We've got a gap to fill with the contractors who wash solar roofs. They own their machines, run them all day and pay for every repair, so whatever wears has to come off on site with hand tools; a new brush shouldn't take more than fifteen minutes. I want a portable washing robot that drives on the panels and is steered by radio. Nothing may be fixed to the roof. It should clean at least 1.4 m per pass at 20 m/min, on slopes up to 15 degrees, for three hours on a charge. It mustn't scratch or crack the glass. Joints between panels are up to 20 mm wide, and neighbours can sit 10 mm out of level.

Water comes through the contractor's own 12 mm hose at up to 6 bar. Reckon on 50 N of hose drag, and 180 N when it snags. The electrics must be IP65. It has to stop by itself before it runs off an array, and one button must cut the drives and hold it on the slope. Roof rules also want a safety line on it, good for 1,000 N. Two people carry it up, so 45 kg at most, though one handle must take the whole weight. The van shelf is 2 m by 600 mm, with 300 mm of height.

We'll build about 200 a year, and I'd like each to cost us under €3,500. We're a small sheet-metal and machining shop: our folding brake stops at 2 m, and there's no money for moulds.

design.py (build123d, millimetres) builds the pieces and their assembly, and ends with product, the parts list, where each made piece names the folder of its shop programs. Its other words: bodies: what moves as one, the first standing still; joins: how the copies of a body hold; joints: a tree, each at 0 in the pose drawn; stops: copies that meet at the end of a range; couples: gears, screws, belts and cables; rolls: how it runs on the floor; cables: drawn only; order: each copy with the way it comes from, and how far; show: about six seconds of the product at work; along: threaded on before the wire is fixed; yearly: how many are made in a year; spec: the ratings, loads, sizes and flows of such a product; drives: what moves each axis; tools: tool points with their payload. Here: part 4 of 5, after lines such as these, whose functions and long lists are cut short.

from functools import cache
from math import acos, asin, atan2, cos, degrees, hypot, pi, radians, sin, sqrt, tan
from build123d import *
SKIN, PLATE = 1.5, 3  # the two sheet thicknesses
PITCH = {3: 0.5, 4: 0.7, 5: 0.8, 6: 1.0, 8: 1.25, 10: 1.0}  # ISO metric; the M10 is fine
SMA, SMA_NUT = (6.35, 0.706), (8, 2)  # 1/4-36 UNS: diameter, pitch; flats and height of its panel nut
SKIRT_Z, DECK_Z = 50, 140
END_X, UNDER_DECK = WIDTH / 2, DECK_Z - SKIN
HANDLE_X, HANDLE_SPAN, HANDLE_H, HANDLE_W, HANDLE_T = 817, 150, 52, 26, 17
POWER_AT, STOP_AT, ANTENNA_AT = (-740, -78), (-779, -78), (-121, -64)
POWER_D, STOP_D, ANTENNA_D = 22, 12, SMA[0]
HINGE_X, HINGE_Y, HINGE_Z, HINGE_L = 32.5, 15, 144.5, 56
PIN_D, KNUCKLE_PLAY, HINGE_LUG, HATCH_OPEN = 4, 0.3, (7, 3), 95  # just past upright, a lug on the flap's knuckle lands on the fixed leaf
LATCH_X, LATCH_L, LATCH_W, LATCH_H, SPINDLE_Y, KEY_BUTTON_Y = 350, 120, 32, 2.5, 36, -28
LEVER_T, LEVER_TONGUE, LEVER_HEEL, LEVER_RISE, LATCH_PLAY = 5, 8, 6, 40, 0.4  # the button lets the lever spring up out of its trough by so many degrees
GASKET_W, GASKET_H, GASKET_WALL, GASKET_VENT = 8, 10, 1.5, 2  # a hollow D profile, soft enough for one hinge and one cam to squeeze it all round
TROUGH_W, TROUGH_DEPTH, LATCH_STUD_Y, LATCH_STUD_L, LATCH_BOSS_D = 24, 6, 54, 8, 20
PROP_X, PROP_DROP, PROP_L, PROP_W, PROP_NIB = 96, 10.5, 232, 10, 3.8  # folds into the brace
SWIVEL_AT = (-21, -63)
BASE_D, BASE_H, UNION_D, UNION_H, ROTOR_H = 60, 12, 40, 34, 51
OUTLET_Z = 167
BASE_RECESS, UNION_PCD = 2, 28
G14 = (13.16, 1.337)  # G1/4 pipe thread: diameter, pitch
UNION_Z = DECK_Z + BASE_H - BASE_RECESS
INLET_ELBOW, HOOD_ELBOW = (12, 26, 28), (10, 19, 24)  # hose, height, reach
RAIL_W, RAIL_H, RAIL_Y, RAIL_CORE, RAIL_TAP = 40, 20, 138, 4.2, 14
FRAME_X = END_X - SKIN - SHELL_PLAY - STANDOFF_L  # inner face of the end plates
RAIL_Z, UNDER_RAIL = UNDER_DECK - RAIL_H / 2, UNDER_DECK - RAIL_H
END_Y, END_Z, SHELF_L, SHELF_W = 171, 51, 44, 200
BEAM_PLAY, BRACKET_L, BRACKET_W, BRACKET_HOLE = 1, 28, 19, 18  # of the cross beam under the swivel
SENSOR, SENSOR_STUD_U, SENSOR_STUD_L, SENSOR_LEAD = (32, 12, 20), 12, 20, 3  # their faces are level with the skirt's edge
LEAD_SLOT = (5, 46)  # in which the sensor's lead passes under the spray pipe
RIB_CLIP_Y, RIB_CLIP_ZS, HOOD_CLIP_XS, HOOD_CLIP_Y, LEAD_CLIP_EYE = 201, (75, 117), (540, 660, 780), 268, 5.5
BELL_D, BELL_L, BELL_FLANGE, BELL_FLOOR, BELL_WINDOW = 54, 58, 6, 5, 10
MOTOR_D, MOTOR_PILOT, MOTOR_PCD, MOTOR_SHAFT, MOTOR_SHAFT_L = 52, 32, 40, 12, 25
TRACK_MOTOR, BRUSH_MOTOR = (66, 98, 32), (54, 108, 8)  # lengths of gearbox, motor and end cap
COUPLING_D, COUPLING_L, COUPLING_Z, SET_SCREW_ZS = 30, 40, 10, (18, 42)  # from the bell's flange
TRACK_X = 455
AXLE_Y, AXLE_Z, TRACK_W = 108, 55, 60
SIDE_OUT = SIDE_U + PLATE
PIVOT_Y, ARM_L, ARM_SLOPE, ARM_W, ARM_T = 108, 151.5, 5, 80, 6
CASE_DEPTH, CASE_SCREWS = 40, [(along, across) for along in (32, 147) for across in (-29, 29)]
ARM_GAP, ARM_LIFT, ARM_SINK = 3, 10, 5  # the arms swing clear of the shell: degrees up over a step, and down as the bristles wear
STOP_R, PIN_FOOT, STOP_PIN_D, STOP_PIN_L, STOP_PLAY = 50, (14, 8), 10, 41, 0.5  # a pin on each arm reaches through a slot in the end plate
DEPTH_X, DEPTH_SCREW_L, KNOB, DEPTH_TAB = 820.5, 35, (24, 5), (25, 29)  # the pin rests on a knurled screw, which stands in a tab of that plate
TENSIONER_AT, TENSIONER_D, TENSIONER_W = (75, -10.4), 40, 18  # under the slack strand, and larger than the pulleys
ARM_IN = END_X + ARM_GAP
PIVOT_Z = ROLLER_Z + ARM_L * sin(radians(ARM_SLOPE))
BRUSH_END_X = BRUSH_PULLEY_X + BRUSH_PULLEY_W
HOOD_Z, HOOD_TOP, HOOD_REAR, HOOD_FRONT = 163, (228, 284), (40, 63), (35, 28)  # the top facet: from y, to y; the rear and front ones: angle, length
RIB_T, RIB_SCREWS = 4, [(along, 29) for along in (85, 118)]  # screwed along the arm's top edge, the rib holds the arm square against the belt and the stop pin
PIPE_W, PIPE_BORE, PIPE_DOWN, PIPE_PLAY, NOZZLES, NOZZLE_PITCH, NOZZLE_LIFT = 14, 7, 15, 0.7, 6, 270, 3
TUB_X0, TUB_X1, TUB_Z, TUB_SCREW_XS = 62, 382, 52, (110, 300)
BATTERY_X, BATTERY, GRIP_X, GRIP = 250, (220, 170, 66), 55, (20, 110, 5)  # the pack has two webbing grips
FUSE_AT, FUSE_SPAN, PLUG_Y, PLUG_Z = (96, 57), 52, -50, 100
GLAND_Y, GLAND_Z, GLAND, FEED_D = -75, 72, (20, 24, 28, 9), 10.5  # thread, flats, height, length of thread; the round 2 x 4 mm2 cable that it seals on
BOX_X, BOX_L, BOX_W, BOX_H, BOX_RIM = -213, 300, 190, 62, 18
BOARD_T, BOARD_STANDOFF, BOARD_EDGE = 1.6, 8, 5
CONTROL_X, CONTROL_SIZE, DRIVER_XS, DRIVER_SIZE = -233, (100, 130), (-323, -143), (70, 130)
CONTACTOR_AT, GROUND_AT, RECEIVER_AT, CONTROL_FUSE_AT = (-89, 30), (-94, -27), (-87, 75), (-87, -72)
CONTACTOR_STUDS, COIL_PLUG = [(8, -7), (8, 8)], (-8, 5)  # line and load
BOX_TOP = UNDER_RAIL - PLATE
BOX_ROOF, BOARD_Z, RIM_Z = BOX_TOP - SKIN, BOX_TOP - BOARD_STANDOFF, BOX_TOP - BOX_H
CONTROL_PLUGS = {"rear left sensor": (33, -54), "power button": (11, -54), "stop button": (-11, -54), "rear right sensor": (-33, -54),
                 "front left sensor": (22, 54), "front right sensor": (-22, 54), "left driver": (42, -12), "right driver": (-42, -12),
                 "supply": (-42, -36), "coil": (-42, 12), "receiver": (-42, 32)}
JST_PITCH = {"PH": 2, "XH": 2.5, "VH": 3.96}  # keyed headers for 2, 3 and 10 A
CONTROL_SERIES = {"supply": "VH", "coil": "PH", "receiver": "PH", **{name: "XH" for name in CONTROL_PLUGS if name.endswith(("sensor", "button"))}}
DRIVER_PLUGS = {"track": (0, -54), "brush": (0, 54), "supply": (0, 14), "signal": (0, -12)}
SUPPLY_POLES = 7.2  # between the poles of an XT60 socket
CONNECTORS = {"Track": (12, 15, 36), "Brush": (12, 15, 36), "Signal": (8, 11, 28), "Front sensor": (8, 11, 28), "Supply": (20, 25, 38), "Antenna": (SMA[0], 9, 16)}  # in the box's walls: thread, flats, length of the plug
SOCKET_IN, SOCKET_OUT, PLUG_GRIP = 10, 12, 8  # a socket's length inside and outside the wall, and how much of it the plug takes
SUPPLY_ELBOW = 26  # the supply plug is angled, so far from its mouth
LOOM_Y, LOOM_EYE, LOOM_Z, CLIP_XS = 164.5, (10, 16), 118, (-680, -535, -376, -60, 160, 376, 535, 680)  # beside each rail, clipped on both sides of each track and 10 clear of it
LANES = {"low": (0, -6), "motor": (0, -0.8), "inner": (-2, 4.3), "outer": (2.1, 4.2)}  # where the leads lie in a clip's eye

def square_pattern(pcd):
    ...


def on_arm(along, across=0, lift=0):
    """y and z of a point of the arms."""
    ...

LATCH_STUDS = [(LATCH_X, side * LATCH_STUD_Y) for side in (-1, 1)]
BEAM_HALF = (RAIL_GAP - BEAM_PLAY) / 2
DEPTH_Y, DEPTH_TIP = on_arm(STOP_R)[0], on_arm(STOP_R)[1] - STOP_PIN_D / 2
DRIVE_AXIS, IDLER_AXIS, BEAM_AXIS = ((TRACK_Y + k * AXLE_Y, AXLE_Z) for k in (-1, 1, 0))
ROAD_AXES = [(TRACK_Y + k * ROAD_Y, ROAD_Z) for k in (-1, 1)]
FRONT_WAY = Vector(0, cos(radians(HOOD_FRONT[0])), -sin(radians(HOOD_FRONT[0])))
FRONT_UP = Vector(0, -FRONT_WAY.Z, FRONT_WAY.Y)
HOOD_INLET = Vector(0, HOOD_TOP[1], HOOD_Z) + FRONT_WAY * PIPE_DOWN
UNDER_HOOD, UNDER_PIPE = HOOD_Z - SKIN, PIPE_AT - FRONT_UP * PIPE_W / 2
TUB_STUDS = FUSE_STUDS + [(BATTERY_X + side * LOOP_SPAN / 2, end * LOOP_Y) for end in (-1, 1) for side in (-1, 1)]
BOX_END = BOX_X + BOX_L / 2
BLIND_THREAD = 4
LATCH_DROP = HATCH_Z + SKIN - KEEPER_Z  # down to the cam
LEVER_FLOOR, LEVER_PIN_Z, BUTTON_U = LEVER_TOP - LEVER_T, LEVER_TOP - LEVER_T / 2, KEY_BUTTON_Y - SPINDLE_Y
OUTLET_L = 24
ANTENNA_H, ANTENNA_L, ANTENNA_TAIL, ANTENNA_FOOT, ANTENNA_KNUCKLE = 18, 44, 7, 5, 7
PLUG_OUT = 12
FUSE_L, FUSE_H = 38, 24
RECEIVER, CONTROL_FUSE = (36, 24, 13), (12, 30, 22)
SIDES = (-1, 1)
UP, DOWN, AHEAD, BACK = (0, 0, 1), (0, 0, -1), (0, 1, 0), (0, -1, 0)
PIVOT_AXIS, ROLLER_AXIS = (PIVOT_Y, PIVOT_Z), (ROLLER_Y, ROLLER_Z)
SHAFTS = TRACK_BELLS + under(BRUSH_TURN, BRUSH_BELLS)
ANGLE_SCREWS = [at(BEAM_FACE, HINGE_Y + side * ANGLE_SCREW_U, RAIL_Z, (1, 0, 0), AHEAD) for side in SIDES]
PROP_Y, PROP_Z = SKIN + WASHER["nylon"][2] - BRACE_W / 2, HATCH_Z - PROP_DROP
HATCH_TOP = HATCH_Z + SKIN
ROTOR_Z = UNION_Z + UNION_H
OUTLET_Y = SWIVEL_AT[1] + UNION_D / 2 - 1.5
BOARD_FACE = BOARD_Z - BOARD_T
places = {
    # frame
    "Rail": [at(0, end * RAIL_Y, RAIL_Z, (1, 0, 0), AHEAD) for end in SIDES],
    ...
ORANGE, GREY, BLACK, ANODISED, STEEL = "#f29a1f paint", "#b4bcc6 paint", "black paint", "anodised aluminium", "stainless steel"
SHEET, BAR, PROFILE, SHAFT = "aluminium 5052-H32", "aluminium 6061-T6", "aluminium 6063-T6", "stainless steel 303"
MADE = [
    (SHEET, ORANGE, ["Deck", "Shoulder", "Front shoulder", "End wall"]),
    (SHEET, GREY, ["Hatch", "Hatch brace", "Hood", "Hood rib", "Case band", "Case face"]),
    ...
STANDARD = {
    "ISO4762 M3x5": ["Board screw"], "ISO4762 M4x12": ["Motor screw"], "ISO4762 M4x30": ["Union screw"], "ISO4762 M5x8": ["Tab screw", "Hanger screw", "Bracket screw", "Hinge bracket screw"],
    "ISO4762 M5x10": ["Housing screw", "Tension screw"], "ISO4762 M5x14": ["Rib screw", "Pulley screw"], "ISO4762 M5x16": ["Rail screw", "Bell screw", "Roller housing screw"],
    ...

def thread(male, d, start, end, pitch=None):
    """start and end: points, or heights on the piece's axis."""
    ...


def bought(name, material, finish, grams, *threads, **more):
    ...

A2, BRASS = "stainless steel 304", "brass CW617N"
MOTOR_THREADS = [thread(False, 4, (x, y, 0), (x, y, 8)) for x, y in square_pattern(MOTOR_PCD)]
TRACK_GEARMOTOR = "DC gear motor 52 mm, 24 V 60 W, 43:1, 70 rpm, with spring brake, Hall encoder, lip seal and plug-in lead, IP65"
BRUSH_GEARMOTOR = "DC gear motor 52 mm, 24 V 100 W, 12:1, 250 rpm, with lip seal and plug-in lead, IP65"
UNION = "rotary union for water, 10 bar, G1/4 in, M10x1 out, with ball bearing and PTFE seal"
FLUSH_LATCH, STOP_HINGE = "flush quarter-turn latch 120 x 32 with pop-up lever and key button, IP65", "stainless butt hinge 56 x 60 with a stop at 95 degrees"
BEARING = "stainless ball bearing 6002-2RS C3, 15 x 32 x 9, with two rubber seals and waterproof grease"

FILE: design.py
# Keyed, and IP67 when mated: what each is, the pitch of its threads, and the grams of socket and plug
CONNECTOR_TYPES = {"Track": ("M12 Y-coded, 4 x 6 A and 4 x 0.5 A", 1, 16, 18), "Brush": ("M12 T-coded, 12 A", 1, 16, 18), "Signal": ("M8 A-coded, 4 poles, 4 A", 1, 6, 6), "Front sensor": ("M8 B-coded, 5 poles, 3 A", 1, 6, 6),
                   "Supply": ("M20, 2 poles, 35 A, for round cable of 8 to 12", 1, 20, 35), "Antenna": ("SMA, 1/4-36 UNS", SMA[1], 4, 3)}
CONNECTOR_STUFF = {kind: (BRASS, "nickel") if kind == "Antenna" else ("PA6-GF30 V0", "black plastic") for kind in CONNECTOR_TYPES}
pieces = {
    **{name: {"folder": name.lower().replace(" ", "_"), "material": material, "finish": finish} for material, finish, names in MADE for name in names},
    **{name: {"bought": standard, "material": A2, "finish": STEEL} for standard, names in STANDARD.items() for name in names},
    **{f"{where} bearing {which} ring": bought(BEARING, "stainless steel 420", STEEL, grams) for where in ("Drive", "Idler", "Jackshaft", "Roller", "Tensioner") for which, grams in (("inner", 10), ("outer", 20))},
    **{f"{kind} socket": bought(f"panel socket {name}, IP67", *CONNECTOR_STUFF[kind], grams, *[thread(True, CONNECTORS[kind][0], *ends, pitch) for ends in ((0, -SOCKET_IN), (SOCKET_OUT - PLUG_GRIP, SOCKET_OUT))])
       for kind, (name, pitch, grams, _) in CONNECTOR_TYPES.items()},
    **{f"{kind} plug": bought(f"cable plug {name}, IP67", *CONNECTOR_STUFF[kind], grams, thread(False, CONNECTORS[kind][0], 0, PLUG_GRIP, pitch)) for kind, (name, pitch, _, grams) in CONNECTOR_TYPES.items()},
    **{f"{kind} socket nut": bought(f"panel nut M{d}x1", A2, STEEL, grams, thread(False, d, 0, 4, 1)) for kind, d, grams in (("Track", 12, 4), ("Brush", 12, 4), ("Supply", 20, 6))},
    "Prop washer": {"bought": "NYLON M4", "finish": "white plastic"},
    **{name: bought("SMA panel nut 1/4-36 UNS", BRASS, "nickel", 0.4, thread(False, SMA[0], 0, SMA_NUT[1], SMA[1])) for name in ("Antenna nut", "Antenna socket nut")},
    "Gland": bought("cable gland M20x1.5 for round cable of 7 to 13, IP68", "PA6", "black plastic", 10, thread(True, GLAND[0], 0, -GLAND[3], 1.5)),
    "Gland nut": bought("lock nut M20x1.5", "PA6", "black plastic", 2, thread(False, GLAND[0], 0, 6, 1.5)),
    "Depth screw": bought("flat knurled screw DIN 653 M6x35", A2, STEEL, 24, thread(True, 6, 0, -DEPTH_SCREW_L)),
    "Depth locknut": bought("flat knurled nut M6, 24 x 5", A2, STEEL, 16, thread(False, 6, 0, KNOB[1])),
    **{name: {"bought": standard, "material": A2, "finish": GREY} for name, standard in (("Hood stud", "STUD M4x12"), ("Hinge stud", "STUD M4x6"))},  # their flush heads are coated with the sheet
    "Hinge screw": {"bought": "ISO7380 M4x10", "material": A2, "finish": "blackened steel"},
    "Hinge leaf": bought(STOP_HINGE, "stainless steel 316", STEEL, 45),
    "Hinge flap": bought(STOP_HINGE, "stainless steel 316", STEEL, 35),
    "Hatch gasket": bought(f"self-adhesive hollow D seal {GASKET_W} x {GASKET_H} of EPDM sponge, 6 N per 100 mm at 40 % squeeze, cut to length, mitres bonded", "foam", "black foam", 22),
    "Thermal pad": bought("soft thermal pad 30 x 20 x 7.5, 3 W/mK, insulating", "silicone", "grey rubber", 13),
    "Board standoff": bought("blind self-clinching standoff M3x8", A2, STEEL, 0.6, thread(False, 3, BOARD_STANDOFF, BOARD_STANDOFF - BLIND_THREAD)),
    "Corner bracket": bought("corner bracket 28 x 28 for 20 mm profile", "aluminium A380", "aluminium", 10),
    "Slot nut": bought("slot nut M5 for slot 6", A2, STEEL, 2, thread(False, 5, -0.8, -5.3)),
    "Loom clip": bought("snap-in cable clip for slot 6", "PA6", "black plastic", 3),
    "Lead clip": bought("self-adhesive cable clip 12 x 12", "PA6", "black plastic", 1),
    "Drive key": bought("parallel key DIN 6885 A 5x5x40", A2, STEEL, 7.6),
    "Pulley key": bought("parallel key DIN 6885 A 5x5x14", A2, STEEL, 2.5),
    "Coupling key": bought("parallel key DIN 6885 A 4x4x12", A2, STEEL, 1.4),
    **{name: bought("circlip DIN 471 15x1", "stainless spring steel 301", STEEL, 0.7, flexible=True) for name in ("Circlip", "Tensioner circlip")},
    "Roller circlip": bought("circlip DIN 472 32x1.2", "stainless spring steel 301", STEEL, 2.2, flexible=True),
    "Axle washer": bought("thick washer DIN 7349 M6", A2, STEEL, 4.6),
    "Tub spacer": bought("spacer washer M5, 10 x 2.5", A2, STEEL, 1.1),
    "Lock washer": bought("wedge lock washer pair DIN 25201-4 M5", "stainless steel 316", STEEL, 0.6),
    "Sealing washer": bought("bonded sealing washer M5, with EPDM lip", A2, STEEL, 0.4),
    "Wall screw": bought("low-head shoulder screw M5, shoulder 7 x 5", A2, STEEL, 4.5, thread(True, 5, 0, -8)),
    "Case post": bought("hexagon spacer M4x40, male and female", A2, STEEL, 13, thread(True, 4, 0, -5), thread(False, 4, CASE_DEPTH, CASE_DEPTH - 10)),
    "Track": bought("timing belt HTD 720-8M-60 with centre guide and soft, grooved wet-grip tread, 40 Shore A, friction 0.7 or more on wet glass", "rubber NR", "black rubber", 600),
    "Brush belt": bought("timing belt HTD 435-5M-15", "rubber CR", "black rubber", 24),
    "Track gearmotor": bought(TRACK_GEARMOTOR, "steel C45", "blackened steel", 1550, *MOTOR_THREADS),
    "Track gearmotor shaft": bought(TRACK_GEARMOTOR, "stainless steel 420", STEEL, 35),
    "Brush gearmotor": bought(BRUSH_GEARMOTOR, "steel C45", "blackened steel", 1350, *MOTOR_THREADS),
    "Brush gearmotor shaft": bought(BRUSH_GEARMOTOR, "stainless steel 420", STEEL, 35),
    "Coupling": bought("jaw coupling 30 x 40, keyed bores 12, 7.5 N m rated", BAR, ANODISED, 60, *[thread(False, 4, (-COUPLING_D / 2, 0, z), (-MOTOR_SHAFT / 2, 0, z)) for z in SET_SCREW_ZS]),
    "Bristle sleeve": bought("spiral brush sleeve 140 x 1600, bore 50, nylon bristles 0.3 on a polypropylene hub", "PP", "#24262b plastic", 1850),
    "Handle": bought("bridge handle 26 x 150 with brass inserts M8", "PA6-GF30", "black plastic", 125, *[thread(False, 8, (0, y, 0), (0, y, 14)) for y in (-HANDLE_SPAN / 2, HANDLE_SPAN / 2)]),
    "Latch housing": bought(FLUSH_LATCH, "zinc", "chrome", 105, *[thread(True, 4, (0, y - SPINDLE_Y, 0), (0, y - SPINDLE_Y, -LATCH_STUD_L)) for _, y in LATCH_STUDS]),
    "Latch spindle": bought(FLUSH_LATCH, "zinc", "chrome", 20, thread(False, 5, 0.3 - LATCH_DROP - PLATE, 10.3 - LATCH_DROP - PLATE)),
    "Latch lever": bought(FLUSH_LATCH, "zinc", "chrome", 26),
    "Union housing": bought(UNION, A2, STEEL, 260, thread(False, 10, (0, UNION_D / 2 - 1.5, OUTLET_Z - UNION_Z), (0, UNION_D / 2 - 10.5, OUTLET_Z - UNION_Z)),
                            *[thread(False, 4, (x, y, 0), (x, y, 10)) for x, y in square_pattern(UNION_PCD)]),
    "Union rotor": bought(UNION, BRASS, "brass", 150, thread(False, G14[0], ROTOR_H, ROTOR_H - 11, G14[1])),
    "Inlet elbow": bought("push-in elbow 12 mm, G1/4, sealed thread", "PBT-GF30", "black plastic", 30, thread(True, G14[0], 0, -9, G14[1])),
    "Hood elbow": bought("push-in elbow 10 mm, M10x1, sealed thread", "PBT-GF30", "black plastic", 20, thread(True, 10, 0, -5.5)),
    "Outlet fitting": bought("push-in fitting 10 mm, M10x1, sealed thread", BRASS, "nickel", 20, thread(True, 10, 0, -7)),
    "Nozzle": bought("flat fan nozzle 110 degrees, 0.8 l/min at 3 bar, M5, sealed thread", A2, STEEL, 3, thread(True, 5, 0, -4 - NOZZLE_LIFT)),
    "Pipe plug": bought("screw plug M8x1, sealed thread", BAR, BLACK, 3, thread(True, 8, 0, -12, 1)),
    "Edge sensor": bought("ultrasonic sensor 32 x 20 x 12, 24 V, 20 to 150 mm, IP67", "PBT-GF30", "black plastic", 20),
    "Power button": bought("latching push switch 22 mm with ring lamp, 24 V 5 A, IP67", A2, STEEL, 35, thread(True, POWER_D, 0, -16, 1)),
    "Power button nut": bought("panel nut M22x1", A2, STEEL, 6, thread(False, POWER_D, 0, 4, 1)),
    "Stop button": bought("latching stop switch 12 mm with rubber boot, 24 V 3 A, IP67", "PA6", "black plastic", 10, thread(True, STOP_D, 0, -12, 1)),
    "Stop button nut": bought("panel nut M12x1, thin", A2, STEEL, 4, thread(False, STOP_D, 0, 4, 1)),
    "Antenna": bought("folding stub antenna 2.4 GHz on an SMA bulkhead socket", "TPU", "black plastic", 8, thread(True, ANTENNA_D, 0, -ANTENNA_TAIL, SMA[1])),
    "Battery": bought("lithium battery pack 25.9 V 26 Ah with protection circuit and thermistor, XT90 socket, two webbing grips", "ABS V0", "#2a4f9e plastic", 4000),
    "Battery plug": bought("XT90 plug", "PA6", "yellow plastic", 12),
    "Battery strap": bought("hook-and-loop battery strap 25 x 500", "fabric", "black fabric", 20, flexible=True),
    "Strap loop": bought("footman loop for 25 mm webbing", A2, STEEL, 14),
    "Fuse holder": bought("sealed fuse holder with 30 A blade fuse, IP67", "PA6-GF30 V0", "black plastic", 35),
    "Control fuse": bought("fuse holder with 3 A mini blade fuse, self-adhesive", "PA6-GF30 V0", "black plastic", 10),
    "Contactor": bought("contactor 24 V 50 A, coil 2 W", "PA6-GF30 V0", "black plastic", 90),
    "Ground post": bought("insulated terminal post M6", "PA6-GF30 V0", "black plastic", 30),
    "Receiver": bought("radio receiver 2.4 GHz, 5 V, serial output", "ABS", "black plastic", 12),
}


# ---------------------------------------------------------------- names of copies
def every(*names):
    return [f"{name}-{k + 1}" for name in names for k in range(len(places[name]))]


def share(k, parts, *names):
    """The k-th of so many equal shares of each piece's copies."""
    return [copy for name in names for copy in every(name)[k * len(places[name]) // parts:(k + 1) * len(places[name]) // parts]]


def joined(how, names, hosts):
    """Each host takes its equal share of the copies."""
    return [[copy, hosts[k * len(hosts) // len(names)], how] for k, copy in enumerate(names)]


HANDS = list(enumerate(("left", "right")))
CHEEKS = ["Side plate-1", "Opposite side plate-1", "Opposite side plate-2", "Side plate-2"]  # inboard and outboard, left and right
ON_RIBS, ON_HOOD = slice(2 * len(RIB_CLIP_ZS)), slice(2 * len(RIB_CLIP_ZS), None)  # of the lead clips
IN_TUB, IN_BOX = slice(len(TUB_STUDS)), slice(len(TUB_STUDS), None)  # of the foot studs and their nuts
ON_SHAFT = ("Coupling", "Coupling key", "Coupling screw")
ON_SEAT = ("Pulley flange", "Pulley key", "Brush pulley", "Pulley cap", "Lock washer", "Pulley screw")
bodies = {
    "frame": ["Rail-1"],
    **{f"{hand} drive": share(k, 2, "Drive shaft", "Drive pulley", "Drive key", "Drive bearing inner ring", "Track gearmotor shaft") + share(k, 4, *ON_SHAFT) for k, hand in HANDS},
    **{f"{hand} idler": share(k, 2, "Idler pulley", "Idler bearing outer ring") for k, hand in HANDS},
    **{f"road wheel {k + 1}": [copy] for k, copy in enumerate(every("Road wheel"))},
    **{f"{hand} jackshaft": share(k, 2, "Jackshaft", "Jackshaft bearing inner ring", "Circlip", "Brush gearmotor shaft") + share(k + 2, 4, *ON_SHAFT) + share(k, 4, *ON_SEAT) for k, hand in HANDS},
    "arms": every("Arm", "Pivot bush", "Stop pin", "Stop screw", "Roller housing", "Roller housing screw", "Roller bearing outer ring", "Brush belt", "Eccentric", "Tensioner bearing inner ring", "Tensioner circlip", "Tensioner screw",
                  "Case post", "Case band", "Case face", "Case screw", "Hood", "Hood rib", "Rib nut", "Rib screw", "Spray pipe", "Pipe plug", "Nozzle", "Nozzle nut", "Hood elbow",
                  "Hood stud", "Front sensor bracket", "Front sensor locknut", "Lead clip") + share(1, 2, "Edge sensor", "Sensor stud", "Sensor nut"),
    "roller": every("Roller core", "Bristle sleeve", "Sleeve screw", "Core plug", "Stub shaft", "Stub spacer", "Cross bolt", "Cross nut", "Roller bearing inner ring") + share(1, 2, *ON_SEAT),
    **{f"{hand} tensioner": share(k, 2, "Tensioner roller", "Tensioner bearing outer ring", "Roller circlip") for k, hand in HANDS},
    **{f"{hand} {name.lower()}": share(k, 2, name) for name in ("Depth screw", "Depth locknut") for k, hand in HANDS},
    "swivel": every("Union rotor", "Inlet elbow"),
    "hatch": every("Hatch", "Hatch brace", "Hinge flap", "Hinge stud", "Hinge nut", "Latch housing", "Latch nut", "Prop screw", "Prop washer", "Prop nut"),
    "prop": every("Hatch prop"),
    "latch": every("Latch spindle", "Latch cam", "Cam screw"),
    "lever": every("Latch lever"),
}
joins = [
    *joined("weld", every("Shoulder", "Front shoulder"), ["Deck-1"]),  # stitched from below, and closed with seam sealer before coating
    *[[wall, host, "weld"] for wall in every("End wall") for host in every("Deck", "Shoulder", "Front shoulder")], *joined("weld", every("Hood rib"), ["Hood-1"]), *joined("weld", every("Case face"), every("Case band")),  # TIG, ground flush
    ["Latch keeper-1", "Battery tub-1", "weld"],  # TIG, with the tub's corners
    # Studs, nuts and standoffs are self-clinching. The studs of hood and hatch go in before coating, which hides their heads; the others after it
    *joined("press", every("Hood stud"), ["Hood-1"]), *joined("press", every("Hinge stud"), ["Hatch-1"]),
    *[join for name in ("Wall standoff", "Depth nut") for join in joined("press", every(name), every("Left end plate", "Right end plate"))],
    *joined("press", every("Skirt nut"), CHEEKS), *joined("press", every("Tension nut"), CHEEKS), *joined("press", every("Sensor stud"), every("Rear sensor bracket", "Front sensor bracket")),
    *joined("press", every("Rib nut"), every("Hood rib")), *joined("press", every("Hinge bracket nut"), ["Hinge bracket-1"]),
    *joined("press", every("Foot stud")[IN_TUB], ["Battery tub-1"]), *joined("press", every("Foot stud")[IN_BOX] + every("Hanger stud", "Lid standoff", "Board standoff"), ["Control box-1"]),
    # Each bearing is pressed on or in by the ring that turns, so that no force goes through its balls; the outer rings that turn go in with retaining compound
    *[join for ring_name, host in (("Drive bearing inner ring", "Drive shaft"), ("Idler bearing outer ring", "Idler pulley"), ("Jackshaft bearing inner ring", "Jackshaft"), ("Roller bearing inner ring", "Stub shaft"),
                                   ("Tensioner bearing outer ring", "Tensioner roller")) for join in joined("press", every(ring_name), every(host))],
    *joined("press", every("Pivot bush"), every("Arm")), *joined("glue", every("Core plug"), ["Roller core-1"]),  # epoxy
    *joined("snap", every("Loom clip"), every("Rail")), *joined("snap", every("Circlip"), every("Jackshaft")), *joined("snap", every("Tensioner circlip"), every("Eccentric")),
    *joined("snap", every("Roller circlip"), every("Tensioner roller")),
    *[["Battery strap-1", held, "tie"] for held in every("Strap loop", "Battery")],
    ["Battery plug-1", "Battery-1", "press"],  # two sprung poles, pushed in and pulled out by hand
    ["Hatch brace-1", "Hatch-1", "glue"],  # acrylic adhesive, on faces that were masked from the coat
    *joined("glue", every("Hatch gasket", "Tub seal"), ["Deck-1"]), ["Battery pad-1", "Battery tub-1", "glue"],  # self-adhesive, as are the next
    *joined("glue", every("Receiver", "Control fuse", "Thermal pad"), ["Control box-1"]),
    *joined("glue", every("Lead clip")[ON_RIBS], every("Hood rib")), *joined("glue", every("Lead clip")[ON_HOOD], ["Hood-1"]),
]


# ---------------------------------------------------------------- axes
def hinge(name, on, moves, x, axis_at, way=1, **more):
    return {"name": name, "type": "hinge", "on": on, "moves": moves, "at": [x, *axis_at], "axis": [way, 0, 0], **more}


def depth_thread(k, on, moves, way, **more):
    return {"name": moves, "type": "screw", "on": on, "moves": moves, "at": [SIDES[k] * DEPTH_X, DEPTH_Y, END_Z], "axis": way, "pitch": PITCH[6], **more}


HOSE_ASIDE = -70  # the supply hose is swung to the rear before the hatch is opened
UNLATCHED = {"latch lever": LEVER_RISE, "latch": 90, "hose swivel": HOSE_ASIDE}

# Turns of a depth screw, in degrees: down until it is clear of the arm's pin in the slot's end, and up until its knob meets the lock nut
DEPTH_DOWN, DEPTH_UP = (round(360 * drop / PITCH[6]) for drop in (on_arm(STOP_R)[1] - on_arm(STOP_R, lift=-ARM_SINK)[1] + STOP_PLAY, DEPTH_TIP - DEPTH_SCREW_L - END_Z + KNOB[1]))
ONE_TURN_DOWN = -round(degrees(PITCH[6] / STOP_R), 1)  # of the arms
PROP_PIVOT = Vector(PROP_X - HINGE_X, PROP_Z - HINGE_Z).rotate(Axis.Z, HATCH_OPEN)
PROP_SWING = round(HATCH_OPEN + degrees(asin((HINGE_Z + PROP_PIVOT.Y - TUB_Z - SKIN - PROP_W / 2) / PROP_L)), 2)
joints = [
    *[hinge(f"{hand} track", "frame", f"{hand} drive", SIDES[k] * TRACK_X, DRIVE_AXIS, -1) for k, hand in HANDS],
    *[hinge(f"{hand} idler", "frame", f"{hand} idler", SIDES[k] * TRACK_X, IDLER_AXIS, -1) for k, hand in HANDS],
    *[hinge(f"road wheel {k + 1}", "frame", f"road wheel {k + 1}", SIDES[k // 2] * TRACK_X, ROAD_AXES[k % 2], -1) for k in range(4)],
    *[hinge(f"{hand} brush input", "frame", f"{hand} jackshaft", SIDES[k] * END_X, PIVOT_AXIS) for k, hand in HANDS],
    # The brush head hangs on its two depth screws, and lifts by up to 26 mm over a step. A turn of the screws moves the roller by 3 mm: they are let down
    # to bend the bristles 1 to 4 mm and to follow their wear, 13 mm in all, and are wound up to park with the bristles clear. At 0 the tips of new bristles just touch the glass.
    hinge("arm pivot", "frame", "arms", -ARM_IN, PIVOT_AXIS, range=[-ARM_SINK, ARM_LIFT], after={f"{hand} depth screw": DEPTH_DOWN for _, hand in HANDS}, holds_by="load"),
    *[depth_thread(k, "frame", f"{hand} depth screw", DOWN, range=[DEPTH_UP, DEPTH_DOWN], after={"arm pivot": ARM_LIFT, f"{hand} depth locknut": DEPTH_UP},
                   holds_by=[f"Depth locknut-{k + 1}", f"{hand.title()} end plate-1"]) for k, hand in HANDS],
    *[depth_thread(k, f"{hand} depth screw", f"{hand} depth locknut", UP, range=[DEPTH_UP, DEPTH_DOWN], after={f"{hand} depth screw": DEPTH_DOWN}) for k, hand in HANDS],
    hinge("roller", "arms", "roller", 0, ROLLER_AXIS),
    *[hinge(f"{hand} tensioner", "arms", f"{hand} tensioner", SIDES[k] * BRUSH_END_X, on_arm(*TENSIONER_AT)) for k, hand in HANDS],
    {"name": "hose swivel", "type": "hinge", "on": "frame", "moves": "swivel", "at": [*SWIVEL_AT, ROTOR_Z], "axis": UP},
    {"name": "hatch", "type": "hinge", "on": "frame", "moves": "hatch", "at": [HINGE_X, HINGE_Y, HINGE_Z], "axis": BACK, "range": [0, HATCH_OPEN], "after": UNLATCHED, "holds_by": "hand"},
    {"name": "latch", "type": "hinge", "on": "hatch", "moves": "latch", "at": [LATCH_X, SPINDLE_Y, HATCH_TOP], "axis": UP, "range": [0, 90], "after": {"latch lever": LEVER_RISE},
     "holds_by": ["Latch cam-1", "Latch keeper-1"]},
    hinge("latch lever", "latch", "lever", LATCH_X, (SPINDLE_Y, HATCH_TOP + LEVER_PIN_Z), -1, range=[0, LEVER_RISE], holds_by=["Latch lever-1", "Latch housing-1"]),  # by the latch's own catch and spring
    {"name": "hatch prop", "type": "hinge", "on": "hatch", "moves": "prop", "at": [PROP_X, PROP_Y, PROP_Z], "axis": AHEAD, "range": [0, PROP_SWING], "after": {**UNLATCHED, "hatch": HATCH_OPEN},
     "holds_by": ["Prop washer-1", "Hatch prop-1"]},
]
# Both brush motors drive the roller, each by its own belt; the right one is listed as following
couples = [
    *[{"follows": f"{hand} idler", "drive": f"{hand} track", "between": share(k, 2, "Idler pulley", "Drive pulley"), "belt": f"Track-{k + 1}"} for k, hand in HANDS],
    *[{"follows": f"road wheel {k + 1}", "drive": f"{HANDS[k // 2][1]} track", "between": [f"Road wheel-{k + 1}", f"Drive pulley-{k // 2 + 1}"], "belt": f"Track-{k // 2 + 1}"} for k in range(4)],
    {"follows": "roller", "drive": "left brush input", "between": ["Brush pulley-3", "Brush pulley-1"], "belt": "Brush belt-1"},
    {"follows": "right brush input", "drive": "roller", "between": ["Brush pulley-2", "Brush pulley-4"], "belt": "Brush belt-2"},
    *[{"follows": f"{hand} tensioner", "drive": f"{hand} brush input", "between": [f"Tensioner roller-{k + 1}", f"Brush pulley-{k + 1}"], "belt": f"Brush belt-{k + 1}", "crossed": True} for k, hand in HANDS],
]
# Tracks: 0.191 N m x 43 x 0.75, and 70 rpm x 288 mm = 20 m/min. Brush: 0.318 N m x 12 x 0.8 at each end, 250 rpm. The motors of the right side have their leads crossed.
# The depth screws leave at most 26 N on the bristles, so the tracks bear 322 N. Of the tread's friction of 0.7 it takes 0.44 to stand, 0.48 to climb, 0.52 to start and 0.6 to steer as well.
# A safety line must catch a slide on glass that gives less. It needs an anchorage of its own, as the shelf under a handle would come close to yielding.
# At an edge: 20 mm of joint to ignore, 13 mm of delay and 38 mm of braking at 1.5 m/s2 make 71 mm; the front sensors look 213 mm ahead of the idlers.
# The controller reverses at half speed: that stop takes 36 mm, and 51 mm down 15 degrees at a friction of only 0.55; the rear sensors look 75 mm behind the drive axles.
# Facing down 15 degrees, 18.3 N m of weight and 3.4 N m from the bristles hold the rear down against 13 N m of hose and 4.9 N m of braking.
drives = [
    *[{"joint": f"{hand} track", "by": share(k, 2, "Track gearmotor", "Track gearmotor shaft"), "rated": 6.2, "peak": 8.6, "speed": 420, "brake": True} for k, hand in HANDS],
    *[{"joint": f"{hand} brush input", "by": share(k, 2, "Brush gearmotor", "Brush gearmotor shaft"), "rated": 3, "peak": 6, "speed": 1500} for k, hand in HANDS],
]


# ---------------------------------------------------------------- cables and hoses
def cable(d, finish, *stops, body="frame"):
    """Stops are (point, direction) on the cable's body, or (point, direction, body)."""
    return {"d": d, "finish": finish, "through": [[stop[2] if len(stop) > 2 else body, list(stop[0]), list(stop[1])] for stop in stops]}


def control_plug(name, pin=0):
    return CONTROL_X - CONTROL_PLUGS[name][0], CONTROL_PLUGS[name][1] + pin


def driver_plug(k, name, pole=0):
    return DRIVER_XS[k] - DRIVER_PLUGS[name][0] - pole * SUPPLY_POLES / 2, DRIVER_PLUGS[name][1]


def pigtail(plug):
    """From a plug on a board to the socket in the wall beside it."""
    end = 1 if plug[1] > 0 else -1
    return [((*plug, BOARD_FACE), DOWN), ((plug[0], end * (BOX_W / 2 - SOCKET_IN), GLAND_Z), (0, end, 0))]


def in_lane(x, end, lane):
    return x, end * (LOOM_Y + LANES[lane][0]), LOOM_Z + LANES[lane][1]


def loom(kind, plug, side, lane, x):
    """From the plug in that socket, up to a rail and along it as far as x."""
    end, out = (1 if plug[1] > 0 else -1), (side, 0, 0)
    clips = [(in_lane(clip, end, lane), out) for clip in CLIP_XS[::side] if side * plug[0] + 70 < side * clip < x - 20]
    return [((plug[0], end * (BOX_W / 2 + plug_tail(kind)), GLAND_Z), (0, end, 0)), ((plug[0] + side * 8, end * (LOOM_Y - 2), LOOM_Z - 23), (0.6 * side, 0.3 * end, 1)),
            (in_lane(plug[0] + side * 44, end, lane), out), *clips, (in_lane(side * x, end, lane), out)]


def plug_tail(kind):
    """From the wall."""
    return SOCKET_OUT - PLUG_GRIP + CONNECTORS[kind][2]


def sensor_top(n):
    return (places["Edge sensor"][n] * Pos(0, 0, SENSOR[2])).position


def front_sensor_lead(k):
    """It hangs in a loop under the skirt, which gives the arms their swing, runs up the rib and along under the hood, and follows the sensor's bracket."""
    side, inward, r = SIDES[k], (-SIDES[k], 0, 0), SENSOR_LEAD / 2
    x, z = side * (ARM_IN - RIB_T - LEAD_CLIP_EYE), UNDER_HOOD - LEAD_CLIP_EYE

    def on_strip(along, above, aside=0):
        return UNDER_PIPE + Vector(side * (TRACK_X + aside), 0, 0) + FRONT_WAY * along + FRONT_UP * above

    loop = [((side * (CLIP_XS[-1] + 90), LOOM_Y, LOOM_Z - 30), DOWN), ((side * (CLIP_XS[-1] + 95), LOOM_Y, SKIRT_Z), DOWN), ((side * (DEPTH_X - 8), RIB_CLIP_Y - 15, SKIRT_Z - 18), (side, 0.5, 0))]
    on_arms = [((x, RIB_CLIP_Y, RIB_CLIP_ZS[0] - 15), UP), ((x, RIB_CLIP_Y, RIB_CLIP_ZS[1] + 3), UP), ((x, HOOD_TOP[0], z - 8), (0, 1, 0.7)),
               *[((side * clip, HOOD_CLIP_Y, z), inward) for clip in (HOOD_CLIP_XS[-1] + 30, *HOOD_CLIP_XS[::-1])], (on_strip(-27, r, 11), inward),
               (on_strip(-16, r / 2), FRONT_WAY - FRONT_UP * 0.2), (on_strip(-6, -r), FRONT_WAY), (on_strip(6, -r), FRONT_WAY), (on_strip(LEAD_SLOT[1] / 2 + 2, r + 0.5), FRONT_WAY),
               (sensor_top(k + 2) + Vector(0, 0, 8), DOWN), (sensor_top(k + 2), DOWN)]
    return loop + [(*stop, "arms") for stop in on_arms]


def arch(start, plug, low, way=DOWN):
    """From a terminal, under the boards and up into a plug."""
    run = (Vector(*plug) - Vector(*start[:2])).normalized()
    rise = min(BOARD_FACE - low, (Vector(*plug) - Vector(*start[:2])).length / 2)
    crown = [((*tuple(Vector(*plug) - run * rise)[:2], low), tuple(run))]
    first = [((*tuple(Vector(*start[:2]) + run * min(rise, start[2] - low))[:2], low), tuple(run))] if way == DOWN and rise == BOARD_FACE - low else []
    return [(start, way), *first, *crown, ((*plug, BOARD_FACE), UP)]


def button_lead(spot, z):
    (x, y), bend = spot, 17
    return [((x + 12, 2 - LOOM_Y, UNDER_RAIL - 9), (-0.6, 0.5, -0.7)), ((x, 30 - LOOM_Y, z - bend), AHEAD), ((x, y - bend, z - bend), AHEAD), ((x, y, z), UP)]


LEFT, RIGHT = (-1, 0, 0), (1, 0, 0)
TRACK_TAIL, BRUSH_TAIL = TRACK_X + SIDE_OUT + BELL_L + sum(TRACK_MOTOR) + 10, FRAME_X - BELL_L - sum(BRUSH_MOTOR) - 10
PLUG_X = BATTERY_X - BATTERY[0] / 2 - PLUG_OUT
LINE_STUD, LOAD_STUD = ((CONTACTOR_AT[0] - x, CONTACTOR_AT[1] + y) for x, y in CONTACTOR_STUDS)
FUSE_IN, FUSE_OUT = ((FUSE_AT[0], FUSE_AT[1] + end * FUSE_L / 2, GLAND_Z) for end in (1, -1))
CONTROL_FUSE_IN, CONTROL_FUSE_OUT = ((CONTROL_FUSE_AT[0], CONTROL_FUSE_AT[1] + end * 10, BOX_ROOF - CONTROL_FUSE[2]) for end in (1, -1))
SUPPLY_PITCH, RECEIVER_PITCH = (JST_PITCH[CONTROL_SERIES[name]] for name in ("supply", "receiver"))
HOOD_MOUTH = HOOD_INLET + FRONT_UP * HOOD_ELBOW[1] - FRONT_WAY * HOOD_ELBOW[2]
INLET_Z, INLET_X = ROTOR_Z + ROTOR_H + INLET_ELBOW[1], SWIVEL_AT[0] + INLET_ELBOW[2]


FEED_X, FEED_END, FEED_BEND = BOX_END + SOCKET_OUT - PLUG_GRIP + SUPPLY_ELBOW, TUB_X0 + GLAND[3] + 8, -GLAND_Y - CONNECTORS["Supply"][2]


# Rails: 24 V (25.9 V pack, 30 A fuse, 19 A rated, 33 A for a start) on one round 2 x 4 mm2 cable, through the gland and the supply plug, to the contactor and the ground post;
#   switched 24 V from the contactor on 2.5 mm2 to each driver board (17 A peak);
#   control 24 V (1 A) on 2.5 mm2 to its 3 A fuse, then through the board's 2 A fuse and the power button, for sensors and lamp; 5 V (0.5 A) from the control board's converter;
#   armed 24 V (0.7 A) from there through the stop button, for the contactor's coil and, by the ribbons, for both brakes.
# Track motor (3.6 A, limited to 5 A), its brake (0.25 A, 0.5 A fuse) and encoder: one 8-core cable to its driver board's bridge, brake switch and encoder input.
#   The bridge (40 milliohms) loses 1.2 W at 3.6 A and 2.1 W at its limit: with its pad to the box, 12 K/W make 75 C from 50. A fault in either bridge closes both brakes.
# Brush motor (5.5 A, limited to 11 A by a comparator, 15 A fuse): a 2 x 1.5 mm2 cable to its driver board's switch and shunt. Over 6.25 A for a second latches both motors off.
# Edge sensors, power button with its lamp, receiver: a cable each to the control board; a ribbon joins it to each driver board.
#   The six M8 sockets share one pin-out: 1 is 24 V, 2 a button's contact, 3 a sensor's ground, 4 a sensor's signal or the lamp; pins that a lead doesn't use stay open.
#   Those of the front sensors have a fifth pole, which stays open, and another key, so that front and rear can't be swapped. Either sensor of a pair stops both tracks.
# The stop button opens the armed rail: the contactor takes the power from all four motors, and the brakes close, whatever the controller does or the motors generate.
# Every lead is finished on the bench and plugs into the box's wall; those of the buttons and the antenna come away with the shell.
cables = [
    cable(12, "#1230d8 plastic", ((INLET_X - 12, SWIVEL_AT[1], INLET_Z), RIGHT), ((INLET_X + 8, SWIVEL_AT[1], INLET_Z), RIGHT), ((142, -113, 243), (0.7, -0.62, -0.3)),
          ((192, -230, 184), (0, -0.84, -0.54)), ((148, -318, 104), (-0.6, -0.56, -0.57)), ((41, -393, 30), (-0.65, -0.58, -0.5)), ((12, -460, 6), BACK), body="swivel"),  # supply hose
    cable(10, "#1230d8 plastic", ((SWIVEL_AT[0], OUTLET_Y + OUTLET_L - 12, OUTLET_Z), AHEAD), ((SWIVEL_AT[0], OUTLET_Y + OUTLET_L + 6, OUTLET_Z), AHEAD), ((SWIVEL_AT[0], 65, 205), (0, 1, 0.5)),
          ((-18, 200, 228), (0.1, 1, -0.15), "arms"), (HOOD_MOUTH - FRONT_WAY * 4, FRONT_WAY, "arms"), (HOOD_MOUTH + FRONT_WAY * 12, FRONT_WAY, "arms")),  # link hose, slack enough for the arms' whole swing
    cable(4.4, "red rubber", ((PLUG_X, PLUG_Y + 5, PLUG_Z), LEFT), ((PLUG_X - 15, PLUG_Y + 20, PLUG_Z), AHEAD), ((FUSE_AT[0] + 30, *FUSE_IN[1:]), AHEAD), ((FUSE_AT[0] + 15, FUSE_IN[1] + 15, GLAND_Z), LEFT), (FUSE_IN, BACK)),
    cable(4.4, "red rubber", (FUSE_OUT, BACK), ((FUSE_AT[0], GLAND_Y + 20, GLAND_Z), BACK), ((FEED_END, GLAND_Y + 2.3, GLAND_Z), LEFT)),
    cable(4.4, "black rubber", ((PLUG_X, PLUG_Y - 5, PLUG_Z), LEFT), ((FEED_END, GLAND_Y - 2.3, GLAND_Z), LEFT)),
    cable(FEED_D, "black rubber", ((FEED_END, GLAND_Y, GLAND_Z), LEFT), ((FEED_X + FEED_BEND, GLAND_Y, GLAND_Z), LEFT), ((FEED_X, GLAND_Y + FEED_BEND, GLAND_Z), AHEAD)),  # its jacket ends inside the tub
    *[cable(4.4, finish, ((BOX_END - SOCKET_IN, 3 * way, GLAND_Z), LEFT), ((stud[0], stud[1] - 3 * way, GLAND_Z), (0, way, 0))) for finish, stud, way in (("red rubber", LINE_STUD, 1), ("black rubber", GROUND_AT, -1))],
    *[cable(3.6, finish, *arch((stud[0] - 3, stud[1], GLAND_Z - 2 + 4 * k), driver_plug(k, "supply", pole), GLAND_Z - 8 + 10 * k, LEFT))
      for k in (0, 1) for finish, stud, pole in (("red rubber", LOAD_STUD, 1), ("black rubber", GROUND_AT, -1))],
    cable(3.6, "red rubber", ((LINE_STUD[0], LINE_STUD[1] - 3, GLAND_Z - 4), BACK), ((CONTROL_FUSE_IN[0] + 4, GROUND_AT[1], GLAND_Z - 8), BACK), (CONTROL_FUSE_IN, UP)),
    cable(2, "red rubber", *arch(CONTROL_FUSE_OUT, control_plug("supply", SUPPLY_PITCH / 2), GLAND_Z + 8)),
    cable(2, "black rubber", *arch((GROUND_AT[0] - 3, GROUND_AT[1], GLAND_Z + 3), control_plug("supply", -SUPPLY_PITCH / 2), GLAND_Z + 8, LEFT)),
    cable(3, "grey rubber", *arch((CONTACTOR_AT[0] - COIL_PLUG[0], CONTACTOR_AT[1] + COIL_PLUG[1], GLAND_Z - 3), control_plug("coil"), GLAND_Z - 15)),
    *[cable(1.3, finish, *arch((RECEIVER_AT[0] - 12, RECEIVER_AT[1] - 6 + pin, BOX_ROOF - RECEIVER[2]), control_plug("receiver", pin), GLAND_Z + 6))
      for finish, pin in (("red rubber", RECEIVER_PITCH), ("black rubber", 0), ("white rubber", -RECEIVER_PITCH))],
    *[cable(1.3, "grey plastic", *arch((*control_plug(f"{hand} driver"), BOARD_FACE), driver_plug(k, "signal"), BOARD_FACE - 28)) for k, hand in HANDS],
    cable(3, "black rubber", ((*ANTENNA_AT, DECK_Z - ANTENNA_TAIL), DOWN), ((ANTENNA_AT[0] + 12, ANTENNA_AT[1], BOX_TOP + 5), RIGHT), ((BOX_END, ANTENNA_AT[1], BOX_TOP + 5), RIGHT),
          ((BOX_END + 20, -40, BOX_TOP - 3), (0.2, 1, -0.3)), ((BOX_END + 45, RECEIVER_AT[1] - 22, GLAND_Z + 8), (0, 1, -0.3)), ((BOX_END + plug_tail("Antenna"), RECEIVER_AT[1], GLAND_Z), LEFT)),
    cable(3, "black rubber", ((BOX_END - SOCKET_IN, RECEIVER_AT[1], GLAND_Z), LEFT), ((RECEIVER_AT[0] - 6, RECEIVER_AT[1], BOX_ROOF - RECEIVER[2]), UP)),
    *[cable(6.4, "black rubber", *pigtail(driver_plug(k, name))) for k in (0, 1) for name in ("track", "brush")],
    *[cable(3.6, "grey rubber", *pigtail(control_plug(name))) for name in CONTROL_PLUGS if name.endswith(("sensor", "button"))],
    *[cable(6.4, "black rubber", *loom("Track", driver_plug(k, "track"), side, "motor", CLIP_XS[-1] + 5), ((side * TRACK_TAIL, 5 - LOOM_Y, AXLE_Z + 25), (side, 0.2, -0.4)),
            ((side * (TRACK_TAIL + 35), DRIVE_AXIS[0] - 35, AXLE_Z + 5), (0, 1, -0.2)), ((side * TRACK_TAIL, *DRIVE_AXIS), (-side, 0, 0))) for k, side in enumerate(SIDES)],
    *[cable(6.4, "black rubber", *loom("Brush", driver_plug(k, "brush"), side, "motor", CLIP_XS[-2] + 5), ((side * (CLIP_XS[-2] + 32), LOOM_Y - 8, LOOM_Z - 22), (0.3 * side, -0.8, -0.7)),
            ((side * (BRUSH_TAIL - 25), PIVOT_Y + 22, PIVOT_Z + 1), (0.15 * side, -1, -0.1)), ((side * BRUSH_TAIL, *PIVOT_AXIS), (side, 0, 0))) for k, side in enumerate(SIDES)],
    *[cable(SENSOR_LEAD, "grey rubber", *loom("Signal", control_plug(f"rear {hand} sensor"), SIDES[k], "low", TRACK_X - 30), (sensor_top(k) + Vector(0, 0, 12), DOWN), (sensor_top(k), DOWN)) for k, hand in HANDS],
    *[cable(SENSOR_LEAD, "grey rubber", *loom("Front sensor", control_plug(f"front {hand} sensor"), SIDES[k], "outer", CLIP_XS[-1] + 55), *front_sensor_lead(k)) for k, hand in HANDS],
    cable(4.4, "grey rubber", *loom("Signal", control_plug("power button"), -1, "inner", -POWER_AT[0] - 35), *button_lead(POWER_AT, DECK_Z - 30)),
    cable(3.6, "grey rubber", *loom("Signal", control_plug("stop button"), -1, "outer", -STOP_AT[0] - 35), *button_lead(STOP_AT, DECK_Z - 24)),
]


# ---------------------------------------------------------------- order of assembly
def put(names, way=None, travel=40):
    return {"put": names, **({"from": list(way), "travel": travel} if way else {})}


def from_below(names, way, travel):
    return {"put": names, "path": [[travel * v for v in way], [0, 0, -DECK_Z]]}


def group(name, *steps):
    return {"group": name, "steps": list(steps)}


def rings(where, k, parts):
    return share(k, parts, f"{where} bearing inner ring", f"{where} bearing outer ring")


def slot_nuts(end):
    """Slid into a rail from its right end, the farthest first."""
    nuts = sorted((place.position.X, name) for place, name in zip(places["Slot nut"], every("Slot nut")) if place.position.Y * end > BEAM_HALF)
    return [put([name for x, name in nuts if x == spot], RIGHT, FRAME_X - spot + 10) for spot in sorted({x for x, _ in nuts})]


def facing(name, way):
    """The copies whose z points that way."""
    return [copy for copy, place in zip(every(name), places[name]) if Plane(place).z_dir.dot(Vector(way)) > 0.9]


def beam_nuts(end):
    """Those of the corner brackets."""
    return put([name for place, name in zip(places["Slot nut"], every("Slot nut")) if BEAM_HALF - BRACKET_L < place.position.Y * end < BEAM_HALF], (0, end, 0), 30)


def track_unit(k):
    ways = [(-SIDES[k], 0, 0), (SIDES[k], 0, 0)]  # inboard, outboard
    inner, outer = 2 * k, 2 * k + 1
    unit, both = lambda *names: share(k, 2, *names), list(zip((inner, outer), ways))
    return [
        group(f"drive axle {k + 1}", put(unit("Drive shaft")), put(unit("Drive key"), UP), put(unit("Drive pulley"), ways[1], 120),
              *[step for n, way in both for step in (put(rings("Drive", n, 4), way, 50), put(share(n, 4, "Bearing housing"), way, 50))], put(share(k, 4, "Coupling key"), UP)),
        group(f"idler {k + 1}", put(unit("Idler pulley")), put(unit("Idler axle"), ways[0], 100), *[step for n, way in both for step in (put(rings("Idler", n, 4), way), put(share(n, 4, "Idler spacer"), way))]),
        *[group(f"cheek {n + 1}", put([CHEEKS[n]]), put([f"Skirt nut-{2 * n + 1}"], AHEAD, 10), put([f"Skirt nut-{2 * n + 2}"], BACK, 10),
                put(share(n, 4, "Tension nut"), [-v for v in way], 10)) for n, way in both],
        group(f"track unit {k + 1}", put([f"@cheek {inner + 1}"]), put([f"@drive axle {k + 1}"], ways[1]), put(unit("Housing screw"), ways[0]),
              put(unit("Track beam"), ways[1]), put(share(inner, 4, "Jack block"), ways[0]), put(share(inner, 4, "Beam screw"), ways[0]),
              put(unit("Road pin"), ways[1]), put(share(inner, 4, "Pin screw"), ways[0]), put(unit("Road wheel"), ways[1], 90),
              put(share(inner, 4, "Tension plate"), ways[0]), put(share(inner, 4, "Tension screw"), ways[0]),
              put([f"@idler {k + 1}"], ways[1]), put(share(inner, 4, "Axle washer"), ways[0]), put(share(inner, 4, "Axle screw"), ways[0]),
              # The endless track is looped over the drive pulley and the loose idler before the axle goes into its plate
              {"put": unit("Track"), "in_place": "wound"}, put([f"@cheek {outer + 1}"], ways[1]),
              *[put(share(outer, 4, name), ways[1]) for name in ("Jack block", "Beam screw", "Pin screw", "Tension plate", "Tension screw", "Axle washer", "Axle screw")],
              put(unit("Jacking nut"), BACK, 10), put(unit("Jacking screw"), BACK, 65)),
    ]


def motor_unit(n, motor):
    """A gearmotor on its bell, with the coupling on its shaft."""
    k, face = n % 2, (SIDES[n % 2] * (1 if n > 1 else -1), 0, 0)
    return group(f"motor {n + 1}", put(share(k, 2, motor, f"{motor} shaft")), put(share(n, 4, "Motor bell"), face, 70), put(share(n, 4, "Motor screw"), face, 70),
                 put(share(n, 4, "Coupling"), face, 60), put([f"Coupling screw-{2 * n + 2}"], screw_way(n), 25))


def screw_way(n):
    return tuple(Plane(places["Coupling screw"][2 * n]).z_dir)


def frame_end(k):
    """An end plate with its brush drive, built on the bench."""
    out, inward, unit = OUT[k], OUT[1 - k], lambda *names: share(k, 2, *names)
    return [
        group(f"pivot {k + 1}", put(unit("Jackshaft")), put(rings("Jackshaft", 2 * k + 1, 4), inward, 60), put(unit("Pivot housing"), inward, 60), put(rings("Jackshaft", 2 * k, 4), inward),
              put(unit("Circlip"), inward, 30), put(share(k + 2, 4, "Coupling key"), tuple(Plane(SHAFTS[k + 2]).x_dir), 10)),
        motor_unit(k + 2, "Brush gearmotor"),
        group(f"end {k + 1}", put([f"{HANDS[k][1].title()} end plate-1"]), put(unit("Wall standoff"), inward, 15), put(unit("Depth nut"), UP, 10), put([f"@pivot {k + 1}"], out),
              put([f"@motor {k + 3}"], inward, 60), put(share(k + 2, 4, "Bell screw"), inward, 20), put([f"Coupling screw-{2 * k + 5}"], screw_way(k + 2), 25)),
    ]


def sensor_unit(n):
    """An edge sensor on its bracket."""
    return group(f"sensor {n + 1}", put([every("Rear sensor bracket", "Front sensor bracket")[n]]), put(share(n, 4, "Sensor stud"), BACK, 25),
                 put(share(n, 4, "Edge sensor"), AHEAD, 25), put(share(n, 4, "Sensor nut"), AHEAD, 10))


def arm_unit(k):
    """An arm with its stub shaft and its stop pin."""
    out, inward, unit = OUT[k], OUT[1 - k], lambda *names: share(k, 2, *names)
    return [
        group(f"stub {k + 1}", put(unit("Stub shaft")), put(rings("Roller", 2 * k, 4), out, 60), put(share(2 * k, 4, "Stub spacer"), out, 50), put(unit("Roller housing"), out, 60),
              put(rings("Roller", 2 * k + 1, 4), out), put(share(2 * k + 1, 4, "Stub spacer"), out)),
        group(f"arm {k + 1}", put(unit("Arm")), put(unit("Pivot bush"), inward), put([f"@stub {k + 1}"], inward), put(unit("Roller housing screw"), out),
              put(unit("Stop pin"), inward), put(unit("Stop screw"), out)),
        put([f"@arm {k + 1}"], out, STOP_PIN_L + 5),
        group(f"depth screw {k + 1}", put(unit("Depth screw")), put(unit("Depth locknut"), UP, DEPTH_SCREW_L)), put([f"@depth screw {k + 1}"], DOWN, DEPTH_SCREW_L),
    ]


def brush_end(k):
    out = OUT[k]
    return [
        *[put(share(k, 4, name) + share(k + 2, 4, name), out) for name in ON_SEAT[:1]],
        *[put(share(n, 4, "Pulley key"), tuple(Plane(places["Pulley key"][n]).x_dir), 10) for n in (k, k + 2)],
        put(share(k, 4, "Brush pulley") + share(k + 2, 4, "Brush pulley"), out),
        {"put": share(k, 2, "Brush belt"), "in_place": "wound"},  # endless, and slid on slack from the side
        *[put(share(k, 4, name) + share(k + 2, 4, name), out) for name in ON_SEAT[3:]],
        group(f"tensioner {k + 1}", put(share(k, 2, "Tensioner roller")), put(rings("Tensioner", k, 2), out), put(share(k, 2, "Roller circlip"), out),
              put(share(k, 2, "Eccentric"), OUT[1 - k]), put(share(k, 2, "Tensioner circlip"), out)),
        put([f"@tensioner {k + 1}"], out), put(share(k, 2, "Tensioner screw"), out), put(share(k, 2, "Case post"), out),
        group(f"belt case {k + 1}", put(share(k, 2, "Case band")), put(share(k, 2, "Case face"), out)), put([f"@belt case {k + 1}"], out, 60), put(share(k, 2, "Case screw"), out),
    ]


def through_wall(names, *ways):
    """Glands or sockets from outside, and their nuts from inside."""
    return [put([copy for name in names for copy in facing(name + end, side)], side, 12) for way in ways for end, side in (("", way), (" nut", tuple(-v for v in way)))]


OUT = [LEFT, RIGHT]
BOLT_WAY, DROP_WAY = (tuple(Plane(place).z_dir) for place in (places["Cross bolt"][0], places["Cross bolt"][0] * Rot(90, 0, 0)))
order = [
    *[group(f"rail {k + 1}", put([f"Rail-{k + 1}"]), *slot_nuts(end)) for k, end in enumerate(SIDES)],
    *frame_end(0), *frame_end(1),
    put(["@rail 1"]), put(["@end 1"], LEFT), put(["@rail 2"], RIGHT), put(share(0, 2, "Rail screw"), LEFT), put(["@end 2"], RIGHT), put(share(1, 2, "Rail screw"), RIGHT),
    group("hinge bracket", put(["Hinge bracket-1"]), put(every("Hinge bracket nut"), DOWN, 20)),
    group("cross beam", put(["Cross beam-1"]), put(every("Slot nut")[-len(ANGLE_SCREWS):], AHEAD, RAIL_Y), *[beam_nuts(end) for end in SIDES], put(["@hinge bracket"], RIGHT), put(every("Hinge bracket screw"), RIGHT)),
    put(["@cross beam"], UP), put(every("Corner bracket"), UP),
    *[{"put": facing("Bracket screw", way), "path": [[BRACKET_L * v for v in way], [0, 0, 30]]} for way in (LEFT, RIGHT, AHEAD, BACK)], put(every("Loom clip"), DOWN, 10),
    group("control box", put(["Control box-1"]), put(every("Board standoff", "Lid standoff") + every("Foot stud")[IN_BOX], UP, 15), put(every("Hanger stud"), DOWN, 15),
          put(every("Box hanger"), UP), put(every("Hanger nut"), UP), put(every("Receiver", "Control fuse", "Thermal pad"), DOWN, 70), *through_wall([f"{kind} socket" for kind in CONNECTORS], BACK, AHEAD, RIGHT),
          put(every("Driver board", "Control board", "Contactor", "Ground post"), DOWN, 70), put(every("Board screw") + every("Foot nut")[IN_BOX], DOWN, 70),
          put(["Lid gasket-1"], DOWN), put(["Box lid-1"], DOWN), put(every("Lid screw"), DOWN)),
    put(["@control box"], DOWN, 90), put(every("Hanger screw"), DOWN, 15),
    *[step for k in (0, 1) for step in (*track_unit(k), put([f"@track unit {k + 1}"], DOWN, 130), put(share(k, 2, "Tab screw"), DOWN, 15), motor_unit(k, "Track gearmotor"),
                                        put([f"@motor {k + 1}"], OUT[k]), put(share(k, 4, "Bell screw"), OUT[k], 20), put([f"Coupling screw-{2 * k + 1}"], screw_way(k), 25))],
    group("battery tub", put(["Battery tub-1"]), put(["Latch keeper-1"], LEFT), put(every("Foot stud")[IN_TUB], DOWN, 15), *through_wall(["Gland"], LEFT),
          put(every("Fuse holder", "Strap loop"), UP, 90), put(every("Foot nut")[IN_TUB], UP, 90), put(["Battery pad-1"], UP, 90)),
    put(["@battery tub"], UP, 100), put(every("Tub spacer"), UP, 20), *[put(facing(name, way), way, 15) for name in ("Sealing washer", "Tub screw") for way in (AHEAD, BACK)],
    put(["Battery-1"], UP, 90), {"put": ["Battery strap-1"], "in_place": "tied"}, put(["Battery plug-1"], LEFT, 15),
    group("brace", put(["Hatch brace-1"]), put(["Prop screw-1"], BACK), *[put([copy], AHEAD, 15) for copy in ("Prop washer-1", "Hatch prop-1", "Prop washer-2", "Prop nut-1")]),
    group("hatch", put(["Hatch-1"]), put(every("Hinge stud"), UP, 15), put(["@brace"], DOWN), put(every("Hinge leaf", "Hinge flap"), DOWN, 15), put(every("Hinge nut"), DOWN, 15),
          put(every("Latch housing", "Latch spindle", "Latch lever"), UP), put(every("Latch nut"), DOWN), put(["Latch cam-1"], DOWN), put(["Cam screw-1"], DOWN)),
    group("shell", put(["Deck-1"]), put(["Shoulder-1"], BACK), put(["Front shoulder-1"], AHEAD), put(["End wall-1"], LEFT), put(["End wall-2"], RIGHT), put(["Hatch gasket-1"], UP), put(["Tub seal-1"], DOWN, 100),
          put(every("Power button", "Stop button", "Antenna"), UP), put(every("Power button nut", "Stop button nut", "Antenna nut"), DOWN)),
